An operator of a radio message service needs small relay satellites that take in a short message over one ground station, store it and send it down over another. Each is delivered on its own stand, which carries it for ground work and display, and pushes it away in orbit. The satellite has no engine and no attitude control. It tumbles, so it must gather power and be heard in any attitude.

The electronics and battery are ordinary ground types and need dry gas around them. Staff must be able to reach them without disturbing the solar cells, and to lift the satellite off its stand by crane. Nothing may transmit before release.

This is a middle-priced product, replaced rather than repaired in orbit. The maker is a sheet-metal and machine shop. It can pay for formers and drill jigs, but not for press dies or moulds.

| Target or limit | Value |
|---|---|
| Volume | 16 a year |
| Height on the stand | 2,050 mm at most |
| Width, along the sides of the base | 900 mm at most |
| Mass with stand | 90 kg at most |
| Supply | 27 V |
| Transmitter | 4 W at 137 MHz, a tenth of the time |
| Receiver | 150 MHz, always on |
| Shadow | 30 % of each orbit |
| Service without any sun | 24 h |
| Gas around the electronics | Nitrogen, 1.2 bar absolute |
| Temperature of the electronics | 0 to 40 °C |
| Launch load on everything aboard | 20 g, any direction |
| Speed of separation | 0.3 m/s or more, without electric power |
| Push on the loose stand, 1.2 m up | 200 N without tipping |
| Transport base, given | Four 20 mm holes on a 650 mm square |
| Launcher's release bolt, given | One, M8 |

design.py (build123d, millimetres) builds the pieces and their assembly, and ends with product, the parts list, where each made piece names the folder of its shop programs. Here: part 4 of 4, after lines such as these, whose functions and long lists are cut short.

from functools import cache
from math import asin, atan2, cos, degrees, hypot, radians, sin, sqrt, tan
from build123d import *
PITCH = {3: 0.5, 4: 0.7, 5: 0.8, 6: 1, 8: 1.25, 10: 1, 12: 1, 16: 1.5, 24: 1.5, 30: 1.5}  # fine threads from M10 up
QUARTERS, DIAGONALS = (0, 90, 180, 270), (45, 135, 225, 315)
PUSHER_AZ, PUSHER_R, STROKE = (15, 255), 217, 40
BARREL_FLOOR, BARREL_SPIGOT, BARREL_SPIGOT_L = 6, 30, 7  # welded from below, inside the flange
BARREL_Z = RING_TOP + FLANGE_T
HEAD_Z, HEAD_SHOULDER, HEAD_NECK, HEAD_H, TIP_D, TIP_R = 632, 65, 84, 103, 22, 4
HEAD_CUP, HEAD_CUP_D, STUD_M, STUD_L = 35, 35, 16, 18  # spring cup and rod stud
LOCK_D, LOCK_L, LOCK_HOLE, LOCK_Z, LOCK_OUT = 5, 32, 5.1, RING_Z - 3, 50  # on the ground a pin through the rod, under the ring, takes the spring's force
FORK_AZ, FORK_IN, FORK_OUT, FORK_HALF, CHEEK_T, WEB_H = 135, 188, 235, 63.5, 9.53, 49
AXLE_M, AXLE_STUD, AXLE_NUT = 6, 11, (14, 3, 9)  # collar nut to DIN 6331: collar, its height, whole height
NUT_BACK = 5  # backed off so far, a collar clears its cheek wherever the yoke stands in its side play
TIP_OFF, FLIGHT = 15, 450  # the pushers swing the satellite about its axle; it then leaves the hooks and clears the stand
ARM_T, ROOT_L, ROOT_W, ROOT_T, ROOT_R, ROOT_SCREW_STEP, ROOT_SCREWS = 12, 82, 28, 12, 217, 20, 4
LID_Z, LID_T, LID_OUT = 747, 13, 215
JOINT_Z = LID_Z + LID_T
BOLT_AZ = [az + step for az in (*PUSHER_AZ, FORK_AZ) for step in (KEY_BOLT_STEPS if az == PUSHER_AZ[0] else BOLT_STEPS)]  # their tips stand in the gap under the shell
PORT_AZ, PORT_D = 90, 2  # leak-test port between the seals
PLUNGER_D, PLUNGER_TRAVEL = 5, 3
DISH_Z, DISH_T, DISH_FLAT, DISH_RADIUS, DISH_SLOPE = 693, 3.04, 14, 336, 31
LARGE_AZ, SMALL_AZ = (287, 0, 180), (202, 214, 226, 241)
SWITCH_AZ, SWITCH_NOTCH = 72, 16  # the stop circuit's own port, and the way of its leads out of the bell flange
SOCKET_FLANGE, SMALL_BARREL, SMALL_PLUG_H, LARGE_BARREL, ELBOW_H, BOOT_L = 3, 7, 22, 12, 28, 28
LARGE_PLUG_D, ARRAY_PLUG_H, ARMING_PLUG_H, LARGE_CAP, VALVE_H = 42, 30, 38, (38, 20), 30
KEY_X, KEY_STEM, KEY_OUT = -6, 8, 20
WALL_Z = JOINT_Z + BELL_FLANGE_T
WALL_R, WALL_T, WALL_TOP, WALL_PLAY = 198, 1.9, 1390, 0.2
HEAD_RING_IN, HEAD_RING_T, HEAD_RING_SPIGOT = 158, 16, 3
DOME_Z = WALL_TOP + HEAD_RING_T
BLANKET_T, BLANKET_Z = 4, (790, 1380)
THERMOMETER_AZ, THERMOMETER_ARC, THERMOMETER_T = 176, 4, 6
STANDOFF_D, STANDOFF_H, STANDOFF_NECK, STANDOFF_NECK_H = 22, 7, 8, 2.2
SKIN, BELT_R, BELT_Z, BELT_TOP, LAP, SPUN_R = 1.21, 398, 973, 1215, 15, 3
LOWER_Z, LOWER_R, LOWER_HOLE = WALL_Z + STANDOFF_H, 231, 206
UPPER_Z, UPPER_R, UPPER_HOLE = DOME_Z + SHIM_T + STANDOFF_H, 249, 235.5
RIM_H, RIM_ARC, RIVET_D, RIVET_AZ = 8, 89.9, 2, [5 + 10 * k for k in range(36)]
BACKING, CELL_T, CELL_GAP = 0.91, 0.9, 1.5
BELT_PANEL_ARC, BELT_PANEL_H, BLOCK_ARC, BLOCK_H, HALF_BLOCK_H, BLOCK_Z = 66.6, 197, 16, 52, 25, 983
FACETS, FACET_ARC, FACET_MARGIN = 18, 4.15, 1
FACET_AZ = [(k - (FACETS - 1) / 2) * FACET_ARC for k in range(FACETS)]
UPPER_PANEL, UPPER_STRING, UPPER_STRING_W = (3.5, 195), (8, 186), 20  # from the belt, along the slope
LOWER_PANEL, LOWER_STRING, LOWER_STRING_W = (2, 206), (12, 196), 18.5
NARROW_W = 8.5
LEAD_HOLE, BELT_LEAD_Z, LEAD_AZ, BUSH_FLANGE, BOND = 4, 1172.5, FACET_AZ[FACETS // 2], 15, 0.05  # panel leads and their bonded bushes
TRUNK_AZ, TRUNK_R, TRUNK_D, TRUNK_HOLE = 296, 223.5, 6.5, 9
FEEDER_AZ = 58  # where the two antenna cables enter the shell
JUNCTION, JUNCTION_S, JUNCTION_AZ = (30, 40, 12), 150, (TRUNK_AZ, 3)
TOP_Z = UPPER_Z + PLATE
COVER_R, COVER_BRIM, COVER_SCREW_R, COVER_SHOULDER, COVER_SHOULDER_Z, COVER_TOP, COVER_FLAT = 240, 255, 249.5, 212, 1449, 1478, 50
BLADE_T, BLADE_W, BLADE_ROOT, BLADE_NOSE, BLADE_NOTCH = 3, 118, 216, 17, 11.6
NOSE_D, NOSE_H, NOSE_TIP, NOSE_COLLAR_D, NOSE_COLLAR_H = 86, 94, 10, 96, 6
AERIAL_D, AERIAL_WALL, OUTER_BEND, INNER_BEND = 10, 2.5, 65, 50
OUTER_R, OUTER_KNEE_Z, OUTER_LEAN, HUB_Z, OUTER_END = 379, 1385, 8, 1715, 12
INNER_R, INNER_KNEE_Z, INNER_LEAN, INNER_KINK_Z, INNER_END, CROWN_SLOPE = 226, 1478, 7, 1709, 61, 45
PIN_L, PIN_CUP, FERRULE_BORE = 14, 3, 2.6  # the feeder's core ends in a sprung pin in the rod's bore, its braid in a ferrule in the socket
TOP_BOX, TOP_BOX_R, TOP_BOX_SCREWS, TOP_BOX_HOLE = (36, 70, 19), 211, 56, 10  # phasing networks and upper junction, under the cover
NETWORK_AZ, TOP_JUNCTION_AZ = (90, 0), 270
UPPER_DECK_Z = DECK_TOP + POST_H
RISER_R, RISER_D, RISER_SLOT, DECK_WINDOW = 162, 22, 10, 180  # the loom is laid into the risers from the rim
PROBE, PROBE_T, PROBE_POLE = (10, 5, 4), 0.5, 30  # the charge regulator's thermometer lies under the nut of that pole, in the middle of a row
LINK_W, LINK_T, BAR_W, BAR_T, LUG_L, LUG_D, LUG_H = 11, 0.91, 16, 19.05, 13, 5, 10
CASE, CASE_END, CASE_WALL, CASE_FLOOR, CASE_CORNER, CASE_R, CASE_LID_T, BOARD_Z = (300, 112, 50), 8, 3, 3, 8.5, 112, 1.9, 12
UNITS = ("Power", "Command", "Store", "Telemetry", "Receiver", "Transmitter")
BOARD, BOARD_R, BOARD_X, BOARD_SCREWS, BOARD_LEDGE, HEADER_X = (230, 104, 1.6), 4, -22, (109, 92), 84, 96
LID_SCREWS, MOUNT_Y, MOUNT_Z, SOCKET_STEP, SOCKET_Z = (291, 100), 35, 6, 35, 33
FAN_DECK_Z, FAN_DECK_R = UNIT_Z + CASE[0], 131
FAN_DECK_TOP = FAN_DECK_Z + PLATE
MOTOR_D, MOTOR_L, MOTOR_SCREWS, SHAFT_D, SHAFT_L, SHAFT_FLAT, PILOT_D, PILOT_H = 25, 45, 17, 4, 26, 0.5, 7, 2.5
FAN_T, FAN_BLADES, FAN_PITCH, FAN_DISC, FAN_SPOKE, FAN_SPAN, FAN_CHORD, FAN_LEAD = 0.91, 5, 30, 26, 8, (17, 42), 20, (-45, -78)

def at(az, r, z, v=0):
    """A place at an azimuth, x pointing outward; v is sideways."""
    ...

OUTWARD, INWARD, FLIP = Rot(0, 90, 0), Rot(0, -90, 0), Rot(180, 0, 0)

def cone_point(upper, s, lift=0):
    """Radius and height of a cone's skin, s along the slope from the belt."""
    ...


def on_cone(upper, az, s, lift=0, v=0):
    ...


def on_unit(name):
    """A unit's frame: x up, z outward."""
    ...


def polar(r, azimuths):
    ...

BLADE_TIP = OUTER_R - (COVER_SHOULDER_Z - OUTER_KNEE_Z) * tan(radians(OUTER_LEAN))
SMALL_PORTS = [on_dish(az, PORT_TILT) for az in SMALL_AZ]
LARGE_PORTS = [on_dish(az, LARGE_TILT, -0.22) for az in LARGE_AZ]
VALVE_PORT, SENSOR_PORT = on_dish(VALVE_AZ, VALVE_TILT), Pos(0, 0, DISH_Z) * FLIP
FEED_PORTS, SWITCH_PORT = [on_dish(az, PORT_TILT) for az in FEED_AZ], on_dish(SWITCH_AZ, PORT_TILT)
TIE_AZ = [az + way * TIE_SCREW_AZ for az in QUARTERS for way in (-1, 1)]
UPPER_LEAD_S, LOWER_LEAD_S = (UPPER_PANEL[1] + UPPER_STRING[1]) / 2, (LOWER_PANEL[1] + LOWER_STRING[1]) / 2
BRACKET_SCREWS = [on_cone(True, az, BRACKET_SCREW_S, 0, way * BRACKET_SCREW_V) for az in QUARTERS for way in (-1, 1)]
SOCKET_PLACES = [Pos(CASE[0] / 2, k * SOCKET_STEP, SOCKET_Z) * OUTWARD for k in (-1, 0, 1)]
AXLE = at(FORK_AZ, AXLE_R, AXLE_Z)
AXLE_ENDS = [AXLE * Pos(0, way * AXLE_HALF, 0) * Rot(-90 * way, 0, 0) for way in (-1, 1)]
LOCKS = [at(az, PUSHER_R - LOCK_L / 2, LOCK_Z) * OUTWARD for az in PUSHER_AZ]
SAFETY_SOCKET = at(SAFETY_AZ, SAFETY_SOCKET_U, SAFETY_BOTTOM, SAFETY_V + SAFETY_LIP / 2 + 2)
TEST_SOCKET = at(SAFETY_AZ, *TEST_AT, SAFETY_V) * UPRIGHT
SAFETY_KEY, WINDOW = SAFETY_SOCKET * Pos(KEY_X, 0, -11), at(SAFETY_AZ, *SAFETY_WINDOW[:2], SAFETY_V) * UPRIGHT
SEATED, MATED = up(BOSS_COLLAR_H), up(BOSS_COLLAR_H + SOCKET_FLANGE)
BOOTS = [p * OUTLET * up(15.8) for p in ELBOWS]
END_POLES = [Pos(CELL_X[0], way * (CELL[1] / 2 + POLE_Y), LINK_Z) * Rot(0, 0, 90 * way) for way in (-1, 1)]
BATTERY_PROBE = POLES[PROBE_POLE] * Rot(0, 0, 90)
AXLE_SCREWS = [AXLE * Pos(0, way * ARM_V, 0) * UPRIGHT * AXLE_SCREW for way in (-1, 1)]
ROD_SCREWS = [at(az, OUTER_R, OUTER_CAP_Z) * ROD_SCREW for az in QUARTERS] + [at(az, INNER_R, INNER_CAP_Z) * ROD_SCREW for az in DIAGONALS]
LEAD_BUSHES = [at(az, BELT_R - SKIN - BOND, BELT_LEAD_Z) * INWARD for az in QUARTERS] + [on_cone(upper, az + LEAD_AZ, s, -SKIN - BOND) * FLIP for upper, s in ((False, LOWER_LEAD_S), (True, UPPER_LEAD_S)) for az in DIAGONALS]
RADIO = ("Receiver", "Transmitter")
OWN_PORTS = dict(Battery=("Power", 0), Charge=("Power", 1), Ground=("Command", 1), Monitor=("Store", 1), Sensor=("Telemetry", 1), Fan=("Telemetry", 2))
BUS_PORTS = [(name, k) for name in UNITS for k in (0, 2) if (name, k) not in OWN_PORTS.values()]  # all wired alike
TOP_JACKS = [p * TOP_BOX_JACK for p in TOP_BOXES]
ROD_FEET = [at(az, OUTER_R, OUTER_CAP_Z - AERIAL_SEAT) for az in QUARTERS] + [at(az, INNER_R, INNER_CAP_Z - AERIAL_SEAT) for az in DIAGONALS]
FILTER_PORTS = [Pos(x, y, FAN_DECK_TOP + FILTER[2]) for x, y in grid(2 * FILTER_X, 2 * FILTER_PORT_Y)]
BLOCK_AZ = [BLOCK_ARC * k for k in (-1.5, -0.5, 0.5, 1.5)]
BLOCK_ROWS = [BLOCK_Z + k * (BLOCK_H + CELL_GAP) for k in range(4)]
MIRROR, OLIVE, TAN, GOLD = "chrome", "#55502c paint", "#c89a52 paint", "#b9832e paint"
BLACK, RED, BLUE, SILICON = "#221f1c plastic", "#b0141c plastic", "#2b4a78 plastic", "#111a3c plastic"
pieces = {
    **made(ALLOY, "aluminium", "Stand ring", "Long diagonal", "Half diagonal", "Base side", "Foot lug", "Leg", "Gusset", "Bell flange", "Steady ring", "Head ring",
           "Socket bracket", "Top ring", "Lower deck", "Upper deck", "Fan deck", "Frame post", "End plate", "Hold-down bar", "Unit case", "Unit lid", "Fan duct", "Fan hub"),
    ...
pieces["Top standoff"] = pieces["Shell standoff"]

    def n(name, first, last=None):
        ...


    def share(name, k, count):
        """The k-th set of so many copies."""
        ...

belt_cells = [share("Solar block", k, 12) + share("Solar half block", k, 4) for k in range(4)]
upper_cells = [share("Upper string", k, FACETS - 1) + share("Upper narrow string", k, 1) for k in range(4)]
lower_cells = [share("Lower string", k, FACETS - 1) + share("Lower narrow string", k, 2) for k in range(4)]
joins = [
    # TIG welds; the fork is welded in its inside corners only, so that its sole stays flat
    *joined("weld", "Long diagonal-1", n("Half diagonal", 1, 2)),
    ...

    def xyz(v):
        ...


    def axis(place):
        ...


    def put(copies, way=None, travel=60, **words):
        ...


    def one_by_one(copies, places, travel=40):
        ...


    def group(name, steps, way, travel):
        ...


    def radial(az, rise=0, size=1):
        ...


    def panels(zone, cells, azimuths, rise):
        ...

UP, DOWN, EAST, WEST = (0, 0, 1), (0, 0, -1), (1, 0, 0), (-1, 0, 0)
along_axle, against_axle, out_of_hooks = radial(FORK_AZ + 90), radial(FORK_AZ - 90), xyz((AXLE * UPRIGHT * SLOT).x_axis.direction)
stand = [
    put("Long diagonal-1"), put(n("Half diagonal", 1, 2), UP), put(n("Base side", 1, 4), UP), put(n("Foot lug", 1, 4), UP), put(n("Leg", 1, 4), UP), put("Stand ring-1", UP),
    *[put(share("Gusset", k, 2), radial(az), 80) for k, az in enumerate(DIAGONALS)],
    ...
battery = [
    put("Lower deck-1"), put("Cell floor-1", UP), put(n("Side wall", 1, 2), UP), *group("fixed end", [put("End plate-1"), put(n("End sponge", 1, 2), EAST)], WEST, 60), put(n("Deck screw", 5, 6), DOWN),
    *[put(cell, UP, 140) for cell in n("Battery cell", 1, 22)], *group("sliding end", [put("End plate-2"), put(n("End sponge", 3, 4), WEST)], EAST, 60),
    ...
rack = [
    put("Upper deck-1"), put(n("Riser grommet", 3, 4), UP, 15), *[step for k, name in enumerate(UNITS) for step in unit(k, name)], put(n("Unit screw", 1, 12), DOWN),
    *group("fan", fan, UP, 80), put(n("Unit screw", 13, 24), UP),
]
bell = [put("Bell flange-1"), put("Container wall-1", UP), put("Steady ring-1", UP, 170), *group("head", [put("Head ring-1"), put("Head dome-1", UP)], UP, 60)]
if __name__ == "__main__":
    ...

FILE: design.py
    dish_ports = SMALL_PORTS + [VALVE_PORT, SENSOR_PORT] + FEED_PORTS + [SWITCH_PORT] + LARGE_PORTS
    container = [
        put("Lid flange-1"), *group("dish", [put("Base dish-1"), *one_by_one(n("Small boss", 1, 9) + n("Large boss", 1, 3), dish_ports), put(["Short hanger-1", "Long hanger-1"], DOWN)], DOWN, 60),
        *one_by_one(n("Sealed socket", 1, 4) + ["Fill valve-1", "Pressure sensor-1"] + n("Feedthrough", 1, 2) + ["Switch socket-1"] + n("Large socket", 1, 3), dish_ports), put("Port screw-1", radial(PORT_AZ), 20),
        *[put([f"Separation switch-{k}", f"Switch plunger-{k}"], DOWN) for k in (1, 2)],
        *group("battery", battery, UP, 60), put(n("Frame post", 1, 4), UP), *group("rack", rack, UP, 60), put(n("Deck screw", 1, 4), UP, CASE[0] + 40),
        put(n("Harness plug", 1, len(BUS_PORTS)) + [f"{code} plug-1" for code in OWN_PORTS] + n("Coax plug", 1, 6), UP),
        put(["Inner seal-1", "Outer seal-1"], UP, 650), *group("bell", bell, UP, 650), put(n("Flange bolt", 1, len(BOLT_AZ)), DOWN), put("Blanket-1", UP, 700),
        put("Thermometer-1", radial(THERMOMETER_AZ), 20),
    ]
    lower_shell = [
        put("Lower cone-1"), put(n("Clinch nut M5", 1, 6), UP, 20), put(n("Trunk grommet", 1, 2), DOWN, 15), *[put(f"Lower bead-{k + 1}", DOWN) for k in range(4)],
        *group("belt", [put("Belt-1"), *[put(f"Belt bead-{k + 1}", radial(az + 11)) for k, az in enumerate(QUARTERS)]], UP, 60),
        *[put(f"Rim strip-{k + 1}", radial(az)) for k, az in enumerate(DIAGONALS)], *[put(f"Rim rivet-{k + 1}", radial(az), 15) for k, az in enumerate(RIVET_AZ)],
        *[put(share("Edge strip", k, 2), radial(az), 20) for k, az in enumerate(QUARTERS)],
        put(n("Junction block", 1, 2), UP), *panels("Belt", belt_cells, QUARTERS, 0), *panels("Lower", lower_cells, DIAGONALS, -1), *one_by_one(n("Lead bush", 1, 8), LEAD_BUSHES, 10),
    ]
    upper_shell = [
        put("Upper cone-1"), put(n("Clinch nut M3", 1, 8), DOWN, 20), *[put(f"Clinch nut M3-{k + 9}", radial(az + 180), 20) for k, az in enumerate(TIE_AZ)], put(n("Rim bead", 1, 4), UP), put(n("Top bead", 1, 4), UP),
        put(n("Socket bracket", 1, 4), UP), *one_by_one(n("Bracket screw", 3, 10), [p * FLIP for p in BRACKET_SCREWS]), put(n("Outer socket", 1, 4), UP),
        *[put(copies, radial(az), 20) for k, az in enumerate(QUARTERS) for copies in (f"Y plate-{k + 1}", share("Y plate screw", k, 3))], *panels("Upper", upper_cells, DIAGONALS, 1),
        *one_by_one(n("Lead bush", 9, 12), LEAD_BUSHES[8:], 10),
        *group("top ring", [put("Top ring-1"), put(n("Lifting eye", 1, 2), UP), put(n("Nut M8", 3, 4), DOWN), put(n("Inner socket", 1, 4), UP), put(n("Socket nut", 1, 4), DOWN),
                            put(n("Phasing network", 1, 2) + ["Top junction-1"], UP), put(n("Box screw", 1, 6), UP)], UP, 80), put(n("Lip screw", 1, 8), UP),
        put(n("Outer ferrule", 1, 4) + n("Inner ferrule", 1, 4), UP), put(n("Ferrule washer", 1, 8), UP),
        put(n("Outer insulator", 1, 4) + n("Inner insulator", 1, 4), UP), put(n("Insulator screw", 1, 32), UP), put(n("Feed pin", 1, 8), UP),
    ]
    top = [
        put(n("Top standoff", 9, 16), UP), put(n("Bonding strap", 1, 2), UP), put(n("Standoff screw", 7, 14), UP), put(n("Strap screw", 1, 2), UP),
        *one_by_one(n("Coax plug", 9, 10) + ["Shell plug-2"], TOP_JACKS, 10),
        *group("cover", [put("Top cover-1"), put(n("Blade", 1, 4), UP), put("Nose collar-1", UP), put("Nose cone-1", UP), put("Nose screw-1", DOWN)], UP, 100), put(n("Skin screw", 9, 16), UP, 20),
        *group("outer cage", [put("Hub half-1"), *[step for k in (1, 2) for step in group(f"sleeved rod {k}", [put(f"Outer rod-{2 * k}"), put(f"Rod sleeve-{k}", radial(180 * k + 90), 170)], UP, 30)],
                              put(["Outer rod-1", "Outer rod-3"], UP, 30), put("Hub half-2", UP), put(n("Hub screw", 1, 8), UP), put(n("Nut M3", 1, 8), DOWN, 20)], UP, 450),
        *group("inner cage", [put("Crown-1"), *[put(copies, radial(az + turn, rise), 25) for k, az in enumerate(DIAGONALS) for copies, turn, rise in (
            (f"Saddle-{k + 1}", 0, 1), (share("Saddle screw", k, 2), 0, 1), (f"Crown pad-{k + 1}", 180, -1), (share("Nut M3", k + 4, 2), 180, -1), (f"Inner rod-{k + 1}", 0, -1))]], UP, 420),
        *one_by_one(n("Rod screw", 1, 8), ROD_SCREWS, 15),
    ]

    underside = [
        *one_by_one(n("Small cap", 1, 3) + ["Shell plug-1"], SMALL_PORTS, 15), *one_by_one(n("Coax plug", 7, 8) + ["Switch plug-1"], FEED_PORTS + [SWITCH_PORT], 15), put("Large cap-1", axis(LARGE_PORTS[2]), 20),
        *[step for k, name in enumerate(("Array plug", "Arming plug")) for step in group(name.lower(), [put([name + "-1", f"Plug elbow-{k + 1}"]), put(f"Cable boot-{k + 1}", axis(BOOTS[k]), 20)], axis(LARGE_PORTS[k]), 20)],
        *group("safety bracket", [put("Safety bracket-1"), put(["Safety socket-1", "Safety key-1"], DOWN), put("Nut M8-1", UP, 15), put("Test socket-1", axis(TEST_SOCKET)), put("Nut M8-2", axis(TEST_SOCKET * FLIP), 15),
                                  put("Small cap-4", axis(TEST_SOCKET)), put("Window grommet-1", axis(WINDOW), 15)], DOWN, 60), put(n("Bracket screw", 1, 2), DOWN),
        put(n("Seat pad", 1, 2), DOWN), put(n("Seat screw", 1, 4), DOWN),
        *group("yoke", [put("Yoke-1"), put("Yoke axle-1", along_axle, 150), *one_by_one(n("Axle screw", 1, 2), AXLE_SCREWS, 15),
                        put(n("Stop nut", 1, 2), radial(FORK_AZ)), put(n("Stop screw", 1, 2), radial(FORK_AZ))], DOWN, 60), put(n("Yoke screw", 1, ROOT_SCREWS), DOWN),
    ]
    satellite = [
        *container, put(n("Shell standoff", 1, 6), UP), *group("lower shell", lower_shell, UP, 720), put(n("Shell standoff", 7, 12), DOWN), put(n("Standoff screw", 1, 6), DOWN),
        put(n("Top shim", 1, 8), UP), put(n("Top standoff", 1, 8), UP), *group("upper shell", upper_shell, UP, 280), *[put(f"Tie plate-{k + 1}", radial(az), 20) for k, az in enumerate(QUARTERS)],
        *[put(f"Skin screw-{k + 1}", radial(az), 20) for k, az in enumerate(TIE_AZ)], *top, *underside,
    ]

    def copies_in(steps):
        return [copy for step in steps for copy in (copies_in(step["steps"]) if "group" in step else step["put"]) if copy[0] != "@"]

    bodies = {"pusher A": ["Pusher head-1", "Pusher rod-1"], "pusher B": ["Pusher head-2", "Pusher rod-2"], "plunger A": ["Switch plunger-1"], "plunger B": ["Switch plunger-2"],
              "pin A": ["Lock pin-1"], "pin B": ["Lock pin-2"], "nut A": ["Axle nut-1"], "nut B": ["Axle nut-2"],
              "safety key": ["Safety key-1"], "impeller": ["Fan rotor-1", "Fan hub-1", "Impeller-1", "Impeller screw-1", *n("Fan screw", 1, 3)]}
    moving = [copy for copies in bodies.values() for copy in copies]
    bodies = {"stand": [c for c in copies_in(stand) if c not in moving], "satellite": [c for c in copies_in(satellite) if c not in moving], **bodies}
    pushers = [(side, k + 1, x, y) for k, (side, (x, y)) in enumerate(zip("AB", polar(PUSHER_R, PUSHER_AZ)))]
    turn = 360 / PITCH[AXLE_M]  # of an axle nut, for one millimetre
    pins_out, nuts_back = {f"pin {side}": LOCK_OUT for side in "AB"}, {f"nut {side}": NUT_BACK * turn for side in "AB"}

    # ------------------------------------------------------------ cables
    BEND = 3.3  # diameters
    IVORY, DARK, COAX, RED_WIRE, TAB = "#eadfb8 plastic", "#4a3c22 plastic", "#8a5a2a plastic", "#a02018 plastic", "brass"
    GAP_R, GAP_Z, BILGE_Z, LOOP_Z = WALL_R + 2.5, WALL_Z + STANDOFF_H / 2, LID_Z - 2, FAN_DECK_TOP + 45  # ways of the harness
    LID_WAY_R, LID_WAY_Z = (198.5, 201), LID_Z - 1.5  # under the lid flange, between the dish's seam and the bolts
    BLANKET_WAY, TOP_WAY_R, TOP_WAY_Z, BUS_S = WALL_R + BLANKET_T + 2.5, 220, WALL_TOP, 5.5

    def spot(az, r, z):
        return at(az, r, z).position

    def off(place, x=0, y=0, z=0):
        return (place * Pos(x, y, z)).position

    def cable(d, finish, through):
        return {"d": d, "finish": finish, "through": [["satellite", xyz(point), xyz(way)] for point, way in through]}

    def lay(d, finish, *corners):
        """A cable in straights from corner to corner, with round bends."""
        ways = [(b - a).normalized() for a, b in zip(corners, corners[1:])]
        through = [(corners[0], ways[0])]
        for corner, before, after in zip(corners[1:], ways, ways[1:]):
            reach = max(1, BEND * d * tan(radians(before.get_angle(after)) / 2))
            through += [(corner - before * reach, before), (corner + after * reach, after)]
        return cable(d, finish, through + [(corners[-1], ways[-1])])

    def steps_of(start, end, most):
        count = int(abs(end - start) / most) + 1
        return [start + (end - start) * k / count for k in range(count + 1)]

    def round_to(r, z, start, end):
        return [spot(az, r, z) for az in steps_of(start, end, 9)]

    def hoop(d, finish, r, z, start, end):
        return cable(d, finish, [(spot(az, r, z), radial(az + 90)) for az in steps_of(start, end, 30)])

    def behind(upper, az, s, depth=8):
        return on_cone(upper, az, s, -depth).position

    def to_junction(az, k, lane):
        """Round the inside of the lower cone and into the k-th junction block."""
        entry = JUNCTION_AZ[k] + 1.1 * (lane - 2.5)
        turn = (entry - az + 180) % 360 - 180
        level = round_to(*cone_point(False, 95 + 4 * lane, -8), az, az + turn) if abs(turn) > 5 else []
        return [*level, behind(False, entry, JUNCTION_S - JUNCTION[0] / 2)]

    def through_skin(upper, az):
        s = UPPER_LEAD_S if upper else LOWER_LEAD_S
        return [behind(upper, az + LEAD_AZ, s, -BACKING - 1), behind(upper, az + LEAD_AZ, s, 14)]

    def panel_leads(k, belts, cones):
        starts = [(az, [spot(az, BELT_R + BACKING + 1, BELT_LEAD_Z), spot(az, BELT_R - 14, BELT_LEAD_Z), spot(az, BELT_R - 14, BELT_Z)]) for az in belts] + [(az + LEAD_AZ, through_skin(False, az)) for az in cones]
        return [lay(2, IVORY, *start, *to_junction(az, k, lane)) for lane, (az, start) in enumerate(starts)]

    def from_top_box(box_az, lane, r, z, az):
        """Down through the top ring, and round beneath it."""
        start, turn = off(at(box_az, TOP_BOX_R, TOP_Z) * Rot(0, 0, 90 * lane), 2.2), (az - box_az + 180) % 360 - 180
        return [start, level(start, z - 3 * lane), *(round_to(r, z - 3 * lane, box_az, box_az + turn)[1:] if turn else [])]

    def from_top_jack(k, box_az):
        """Over the dome, and out between head ring and top ring to the blanket."""
        jack, az, gap = TOP_JACKS[k], box_az + 12, (DOME_Z + UPPER_Z) / 2
        return [off(jack, z=SMALL_PLUG_H), off(jack, z=SMALL_PLUG_H + 17), spot(az - 3, HEAD_RING_IN - 6, gap + 14), spot(az, HEAD_RING_IN + 10, gap + 1), spot(az, BLANKET_WAY, gap)]

    def antenna_cable(k):
        """From a phasing network down the blanket and through the lower cone to its feedthrough."""
        az, plug, z = FEEDER_AZ + 0.4 - 0.8 * k, FEED_PORTS[k] * MATED, BLANKET_Z[1] - 60
        return lay(3, COAX, *from_top_jack(k, NETWORK_AZ[k]), *round_to(BLANKET_WAY, z, NETWORK_AZ[k] + 12, az), spot(az, BLANKET_WAY, LOWER_Z + 70), spot(az, TRUNK_R, LOWER_Z + 25),
                   spot(az, TRUNK_R, DISH_Z + 4 - 8 * k), off(plug, z=SMALL_PLUG_H + 16), off(plug, z=SMALL_PLUG_H))

    def plug_top(name, k, x=0, y=0):
        return off(on_unit(name) * SOCKET_PLACES[k], x, y, SOCKET_FLANGE + SMALL_PLUG_H)

    def level(point, z):
        return Vector(point.X, point.Y, z)

    def over(start, end, z):
        return [level(start, z), level(end, z), end]

    def riser(az, lane):
        return off(at(az, RISER_R, 0) * Rot(0, 0, 40 * lane), 6)

    def from_dish(d, port, az, lane, end, inner=10, finish=IVORY):
        """From the inner end of a fitting in the dish, under the lower deck and up a riser to a unit's plug."""
        start, way = off(port * SEATED, z=-inner), riser(az, lane)
        corner = start - port.z_axis.direction * (BILGE_Z - start.Z) / -port.z_axis.direction.Z
        foot, top = level(way, BILGE_Z if (level(way, BILGE_Z) - corner).length > 30 else JOINT_Z), max(LOOP_Z + 4 * lane, end.Z + 18)
        return lay(d, finish, start, corner, foot, level(way, top), level((way + level(end, 0)).normalized() * RISER_R, top), level(end, top), end)

    def from_battery(start, way, lane, finish):
        end = plug_top("Power", 0, 3 - 4 * abs(way), 2 * way)
        return lay(2.5, finish, start, level(start, UPPER_DECK_Z - 10), level(riser(180, lane), UPPER_DECK_Z - 10), *over(riser(180, lane), end, LOOP_Z + 4 * lane))

    def from_switch(az, way, lane=0):
        """Out of the notch in the bell flange, and round the lid's ear to its underside."""
        corners = ((PUSHER_R - 3 * lane, JOINT_Z, 2.5), (PUSHER_R - 3 * lane, WALL_Z + 2.5 * lane, 2.5), (PUSHER_R + 21, WALL_Z - 2 + 2.5 * lane, 9), (PUSHER_R + 12, LID_Z - 6, 40 + 5 * lane))
        return [at(az, r, z, way * v).position for r, z, v in corners]

    def down_to_plug(az, side):
        plug = SMALL_PORTS[3] * MATED
        return [spot(az, TRUNK_R, GAP_Z), spot(az, TRUNK_R, LID_Z - 18), off(plug, -5.5, side, 16)]

    def block_tabs(az):
        """A column of solar blocks in series, between the panel's two bus wires."""
        r, ends = BELT_R + BACKING + CELL_T + 0.3, [BLOCK_Z - 1] + [z + dz for z, h in zip(BLOCK_ROWS, [BLOCK_H] * 3 + [HALF_BLOCK_H]) for dz in (1, h - 1)] + [BELT_LEAD_Z]
        return [lay(0.6, TAB, spot(az, r, a), spot(az, r, b)) for a, b in zip(ends[::2], ends[1::2])]

    def string_tabs(upper, az):
        """Six chains of three strings in series, each from the panel's bus wire at the narrow end to the one at the belt."""
        span, bus = (UPPER_STRING, UPPER_LEAD_S) if upper else (LOWER_STRING, LOWER_LEAD_S)
        wide, narrow, edge = span[0] + 1, span[1] - 1, LOWER_STRING_W / 2 - 1
        pad = lambda k, s, v=0: on_cone(upper, az + FACET_AZ[k], s, BACKING + CELL_T + 0.3, v).position
        tabs = [tab for k in range(0, FACETS, 3) for tab in ((pad(k, bus), pad(k, narrow)), (pad(k, wide, NARROW_W / 2 if upper and k == 0 else edge), pad(k + 1, wide, -edge)),
                                                             (pad(k + 1, narrow, edge), pad(k + 2, narrow, -edge)), (pad(k + 2, wide, -3), pad(k + 2, BUS_S, -3)))]
        tabs += [(pad(0, BUS_S, -8), pad(0, bus, -8))] if upper else [(pad(-1, BUS_S, 0.5), pad(-1, bus, 0.5)), *[(pad(-1, s, -2), pad(-1, s, 3)) for s in (wide, narrow)]]
        return [lay(0.6, TAB, *tab) for tab in tabs]

    def lashing(az, start):
        """Two turns of twine round an outer rod, beside the blade's tip."""
        turns = [at(az, BLADE_TIP, COVER_SHOULDER_Z) * Rot(0, -OUTER_LEAN, 0) * at(90 * k, AERIAL_D / 2 + 0.9, start + 0.45 * k) for k in range(9)]
        return cable(1.8, "#d8b030 plastic", [(p.position, p.y_axis.direction) for p in turns])

    chain = ("Telemetry", "Store", "Transmitter", "Receiver", "Command", "Power")
    filter_top = [off(p, z=SMALL_PLUG_H) for p in FILTER_PORTS]
    outlet = JUNCTION_S + JUNCTION[0] / 2
    sleeve = spot(TRUNK_AZ + 10, TRUNK_R + 11, LID_Z - 34), off(BOOTS[0], z=BOOT_L + 15), off(BOOTS[0], z=BOOT_L)
    switch_a, switch_b = PUSHER_AZ[0], PUSHER_AZ[1] - 360
    tie_z = COVER_TOP + NOSE_COLLAR_H

    # Rails
    #   ARRAY  40 V at 25 C, 34 V at 60 C, 0.68 A as the mean of a tumble: 16 belt columns and 48 cone chains > a diode a panel in the three junctions > trunk > array plug > Power J3 > diode > MAIN
    #   MAIN   27 V, 22 to 31.8 at 20 C: 22 NiCd cells with a 5 A fuse link between the two rows > battery plug > Power J1, 2 A fuse > bridge in the arming plug
    #   BUS    27 V, 0.12 A, and 0.1 A more with the fan: MAIN > main switch on the Power board, open under 22 V > bus cables from unit to unit, each of which makes its own 5 V behind a 63 mA fuse
    #   RADIO  27 V, 0.6 A for a tenth of the time: BUS > 1 A fuse and relay on the Command board > bus cables > 12 V converter of the Transmitter > power module, 4 W at 137 MHz
    #   Over an orbit with 30 % of shadow the array stores 0.38 A and the loads take 0.28 A
    # Drivers and inputs
    #   fan motor, 0.1 A, 0.3 A at start: 315 mA fuse, transistor and thermostat on the Telemetry board, J2, by the fan's own plug
    #   pressure sensor: Telemetry J3; thermometer on the bell flange: Power J3, passed on along the bus; thermometer on the battery: Power J1, for the charge limit
    #   stop circuit: safety switch and both separation switches in series > switch plug in the dish > Power J3; while one is open the main switch and the relay are off, and the array is shorted
    #   ground connector: Command J3; test connectors: Store J3
    #   antennas: J3 of Receiver and Transmitter > filter > feedthrough in the dish > antenna cable > phasing network > four feeders of equal length > pins in the rods
    #   earth: the units' cases are the bus return; two straps bond the shell to the container
    # The upper shell lifts off with its feeders and panel leads once the three plugs under the cover are drawn; the leads of shell and bell unplug at the dish
    # The stop circuit lies on the lid alone, and stays whole when the container is opened
    cables = [
        *[hoop(2, IVORY, BELT_R + BACKING + 1, z, az - 2 * BLOCK_ARC, az + 2 * BLOCK_ARC) for az in QUARTERS for z in (BLOCK_Z - 1, BELT_LEAD_Z)],
        *[lay(1.2, IVORY, spot(az, BELT_R + BACKING + 0.6, BLOCK_Z - 1), spot(az, BELT_R + BACKING + 0.6, BELT_LEAD_Z)) for az in QUARTERS],
        *[hoop(1.5, TAN, *cone_point(upper, s, BACKING + 0.9), az + FACET_AZ[0] - 1.2, az + FACET_AZ[-1]) for az in DIAGONALS for upper, lead in ((True, UPPER_LEAD_S), (False, LOWER_LEAD_S)) for s in (BUS_S, lead)],
        *[tab for az in QUARTERS for step in BLOCK_AZ for tab in block_tabs(az + step)], *[tab for az in DIAGONALS for upper in (True, False) for tab in string_tabs(upper, az)],
        *panel_leads(0, (180, 270), (225, 315)), *panel_leads(1, (0, 90), (45, 135)),
        *[lay(2, IVORY, *from_top_box(TOP_JUNCTION_AZ, k, TOP_WAY_R, TOP_WAY_Z - 34, az + LEAD_AZ), *through_skin(True, az)[::-1]) for k, az in enumerate(DIAGONALS)],
        lay(3, DARK, *from_top_jack(2, TOP_JUNCTION_AZ), spot(TOP_JUNCTION_AZ + 12, BLANKET_WAY, BELT_Z - 40), *to_junction(TOP_JUNCTION_AZ + 12, 0, 4)),
        lay(4, DARK, behind(False, JUNCTION_AZ[1], outlet), *round_to(*cone_point(False, outlet + 20, -8), JUNCTION_AZ[1], TRUNK_AZ + 2.5 - 360), behind(False, TRUNK_AZ + 2.5, outlet)),
        lay(TRUNK_D, DARK, behind(False, TRUNK_AZ, outlet), behind(False, TRUNK_AZ, outlet + 35), spot(TRUNK_AZ, TRUNK_R, LOWER_Z + 14), spot(TRUNK_AZ, TRUNK_R, LID_Z + 16),
            spot(TRUNK_AZ + 11, TRUNK_R + 13, LID_Z - 12), *sleeve[:2], off(BOOTS[0], z=10)),
        lay(9, BLUE, (4 * sleeve[0] + sleeve[1]) / 5, *sleeve[1:]),  # heat-shrink sleeve on the trunk
        lay(6, IVORY, off(BOOTS[1], z=10), off(BOOTS[1], z=BOOT_L + 3)),  # the arming plug's sealed bridge, and its lanyard
        cable(2, IVORY, [(p.position, p.y_axis.direction) for p in [LARGE_PORTS[1] * MATED * at(90 * k, LARGE_PLUG_D / 2 + 1.2, 14 + k / 2) for k in range(5)]]),
        *[from_dish(3, LARGE_PORTS[k], 180, k, plug_top("Power", 1, 3 * way)) for k, way in enumerate((-1, 1))],
        *[from_battery(off(pole, LUG_L, 0, LUG_H), *words) for pole, words in zip(END_POLES, ((-1, 2, BLACK), (1, 3, RED_WIRE)))], from_battery(off(BATTERY_PROBE, LUG_L, 0, PROBE[2]), 0, 7, IVORY),
        from_dish(2.5, LARGE_PORTS[2], 180, 4, plug_top("Command", 1)), from_dish(2.5, SMALL_PORTS[3], 180, 5, plug_top("Power", 1, 0, 3)), from_dish(2.5, SWITCH_PORT, 180, 8, plug_top("Power", 1, 0, -3)),
        *[from_dish(2.5, SMALL_PORTS[k], 0, k, plug_top("Store", 1, 0, 3 * (k - 1))) for k in range(3)], from_dish(2.5, SENSOR_PORT, 0, 3, plug_top("Telemetry", 1), 28),
        *[lay(4, DARK, plug_top(a, 0), *over(plug_top(a, 0), plug_top(b, 2), LOOP_Z - 8)) for a, b in zip(chain, chain[1:])],
        *[lay(3, COAX if k == 1 and name in RADIO else IVORY, *[off(on_unit(name), x, (k - 1) * SOCKET_STEP, z) for x, z in
                                                                ((CASE[0] / 2 - 10, SOCKET_Z), (BOARD_X + HEADER_X, SOCKET_Z), (BOARD_X + HEADER_X, BOARD_Z + BOARD[2]))]) for name in UNITS for k in range(3)],
        lay(2.5, RED_WIRE, Vector(0, 0, FAN_DECK_Z - MOTOR_L), Vector(0, 0, FAN_DECK_Z - MOTOR_L - 15), Vector(*FAN_LEAD, FAN_DECK_Z - MOTOR_L - 15), *over(Vector(*FAN_LEAD), plug_top("Telemetry", 2), LOOP_Z - 8)),
        *[lay(4, COAX, plug_top(name, 1), *over(plug_top(name, 1), end, end.Z + 18)) for name, end in zip(RADIO, filter_top[1::2])],
        *[from_dish(3, port, az, lane, end, finish=COAX) for port, az, lane, end in zip(FEED_PORTS, (180, 0), (6, 4), filter_top[::2])], antenna_cable(0), antenna_cable(1),
        *[lay(2.5, COAX, *from_top_box(NETWORK_AZ[0], k, TOP_WAY_R, TOP_WAY_Z - 18, az), spot(az, OUTER_R - 35, BELT_TOP - 10), spot(az, OUTER_R, BELT_TOP - 10), off(ROD_FEET[k], z=-PIN_CUP)) for k, az in enumerate(QUARTERS)],
        *[lay(2.5, COAX, *from_top_box(NETWORK_AZ[1], k, INNER_R, TOP_WAY_Z, az), off(ROD_FEET[k + 4], z=-PIN_CUP)) for k, az in enumerate(DIAGONALS)],
        lay(2, IVORY, *from_switch(switch_a, 1), *round_to(LID_WAY_R[1], LID_WAY_Z, switch_a + 20, SWITCH_AZ - 8), spot(SWITCH_AZ - 2, TRUNK_R - 10, DISH_Z + 4),
            off(SWITCH_PORT * MATED, z=SMALL_PLUG_H + 14), off(SWITCH_PORT * MATED, z=SMALL_PLUG_H)),
        lay(2, IVORY, *from_switch(switch_b, 1), *round_to(LID_WAY_R[0], LID_WAY_Z, switch_b + 20, switch_a - 18), *from_switch(switch_a, -1)[::-1]),
        lay(2, IVORY, *from_switch(switch_a, -1, 1), *round_to(LID_WAY_R[1], LID_WAY_Z, switch_a - 22, -18), spot(-23, TRUNK_R, LID_Z - 4), spot(-28, TRUNK_R + 2, JOINT_Z + 4), spot(-34, TRUNK_R + 1, LID_Z - 2),
            off(WINDOW, z=12), off(WINDOW, z=-9), off(SAFETY_SOCKET, z=22), off(SAFETY_SOCKET, z=11)),
        lay(2, IVORY, off(TEST_SOCKET, z=-11), off(TEST_SOCKET, z=-20), off(TEST_SOCKET, -30, 8, -20), off(SAFETY_SOCKET, 2, 0, 22), off(SAFETY_SOCKET, 2, 0, 11)),
        *[lay(1.5, "white plastic", spot(THERMOMETER_AZ + THERMOMETER_ARC / 2, TRUNK_R, JOINT_Z + 4 - k), *[spot(az + k, TRUNK_R, z - 2 * k) for az, z in ((183, 753), (190, 750), (195, 757), (197, GAP_Z + 2 * k))],
              *round_to(GAP_R, GAP_Z + 2 * k - 1, 197 + k, 240), *down_to_plug(SMALL_AZ[3] - 1 - k, 2 * k)) for k in (0, 1)],
        *[lashing(az, start) for az in QUARTERS for start in (-5.5, BLADE_T + 2)],
        # tape round the foot of the nose cone, and its bow
        *[hoop(4, IVORY, NOSE_D / 2 + 2.2 - rise * (NOSE_D - NOSE_TIP) / 2 / NOSE_H, tie_z + rise, 0, 360) for rise in (6, 10)],
        lay(3, IVORY, *[spot(az, r, tie_z + z) for az, r, z in ((250, 41, 10), (235, 62, 4), (200, 78, 2), (180, 56, 6), (205, 44, 14), (215, 33, 34))]),
    ]

    product = {
        "name": "Store-and-forward relay satellite on its separation stand",
        "yearly": 16,
        "pieces": pieces,
        "bodies": bodies,
        "joins": joins,
        "joints": [
            {"name": "separation", "type": "turn-slide", "on": "stand", "moves": "satellite", "at": xyz(AXLE.position), "axis": out_of_hooks, "about": against_axle, "range": {"slide": [0, FLIGHT], "turn": [-TIP_OFF, 0]},
             "after": {**nuts_back, "separation.turn": -TIP_OFF}, "comes_out": True, "lifts_off": True},
            *[{"name": f"nut {side}", "type": "screw", "on": "satellite", "moves": f"nut {side}", "at": xyz(end.position), "axis": axis(end), "pitch": PITCH[AXLE_M], "range": [0, AXLE_STUD * turn],
               "comes_out": True, "holds_by": [f"Axle nut-{k}", "Yoke axle-1"]} for (side, k, x, y), end in zip(pushers, AXLE_ENDS)],
            *[{"name": f"pusher {side}", "type": "slide", "on": "stand", "moves": f"pusher {side}", "at": [x, y, HEAD_Z], "axis": [0, 0, 1], "range": [0, STROKE], "after": {f"pin {side}": LOCK_OUT}} for side, k, x, y in pushers],
            *[{"name": f"pin {side}", "type": "slide", "on": f"pusher {side}", "moves": f"pin {side}", "at": [x, y, LOCK_Z], "axis": axis(lock), "range": [0, LOCK_OUT], "comes_out": True, "loose": True}
              for (side, k, x, y), lock in zip(pushers, LOCKS)],
            *[{"name": f"switch {side}", "type": "slide", "on": "satellite", "moves": f"plunger {side}", "at": [x, y, LID_Z], "axis": [0, 0, -1], "range": [0, PLUNGER_TRAVEL]} for side, k, x, y in pushers],
            {"name": "safety key", "type": "slide", "on": "satellite", "moves": "safety key", "at": xyz(SAFETY_KEY.position), "axis": [0, 0, -1], "range": [0, KEY_OUT],
             "comes_out": True, "holds_by": ["Safety key-1", "Safety socket-1"]},
            {"name": "fan", "type": "hinge", "on": "satellite", "moves": "impeller", "at": [0, 0, FAN_DECK_Z], "axis": [0, 0, 1]},
        ],
        "stops": [{"joint": f"pusher {side}", "at": end, "between": pair} for side, k, x, y in pushers
                  for end, pair in ((0, [f"Pusher head-{k}", f"Pusher barrel-{k}"]), (STROKE, [f"Pusher rod-{k}", "Stand ring-1"]))],
        "followers": [{"joint": f"pusher {side}", "between": [f"Pusher head-{k}", f"Seat pad-{k}"], "toward": 1} for side, k, x, y in pushers]
        + [{"joint": f"switch {side}", "between": [f"Switch plunger-{k}", f"Pusher head-{k}"], "toward": 1} for side, k, x, y in pushers],
        "springs": [{"copy": f"Pusher spring-{k}", "from": ["stand", [x, y, BARREL_Z + BARREL_FLOOR]], "to": [f"pusher {side}", [x, y, HEAD_Z + HEAD_CUP]]} for side, k, x, y in pushers],
        "drives": [{"joint": "fan", "by": ["Fan motor-1", "Fan rotor-1"], "rated": 0.0048, "peak": 0.015, "speed": 24000, "brake": False}],
        "cables": cables,
        "order": [*stand, {"group": "satellite", "steps": satellite}, put("@satellite", path=[xyz(30 * Vector(out_of_hooks)), [0, 0, 120]]), *one_by_one(n("Axle nut", 1, 2), AXLE_ENDS, 15)],
        "show": [{"move": {"safety key": KEY_OUT, **pins_out, **nuts_back}, "seconds": 1}, {"move": {"separation.turn": -TIP_OFF}, "seconds": 1.2},
                 {"move": {"separation.slide": FLIGHT, "fan": -2160}, "seconds": 1.8}, {"move": {"separation.slide": 0, "fan": -2880}, "seconds": 1.2},
                 {"move": {"separation.turn": 0}, "seconds": 0.7}, {"move": dict.fromkeys(("safety key", *pins_out, *nuts_back), 0), "seconds": 0.6}],
        "spec": {"grams": 78000, "volts": 27,  # 61 kg satellite and an estimated 17 kg stand
                 "loads": [{"in": "Container wall-1", "bar": 1.2}, *[{"on": eye, "newtons": 300, "way": list(UP)} for eye in n("Lifting eye", 1, 2)]]},
    }
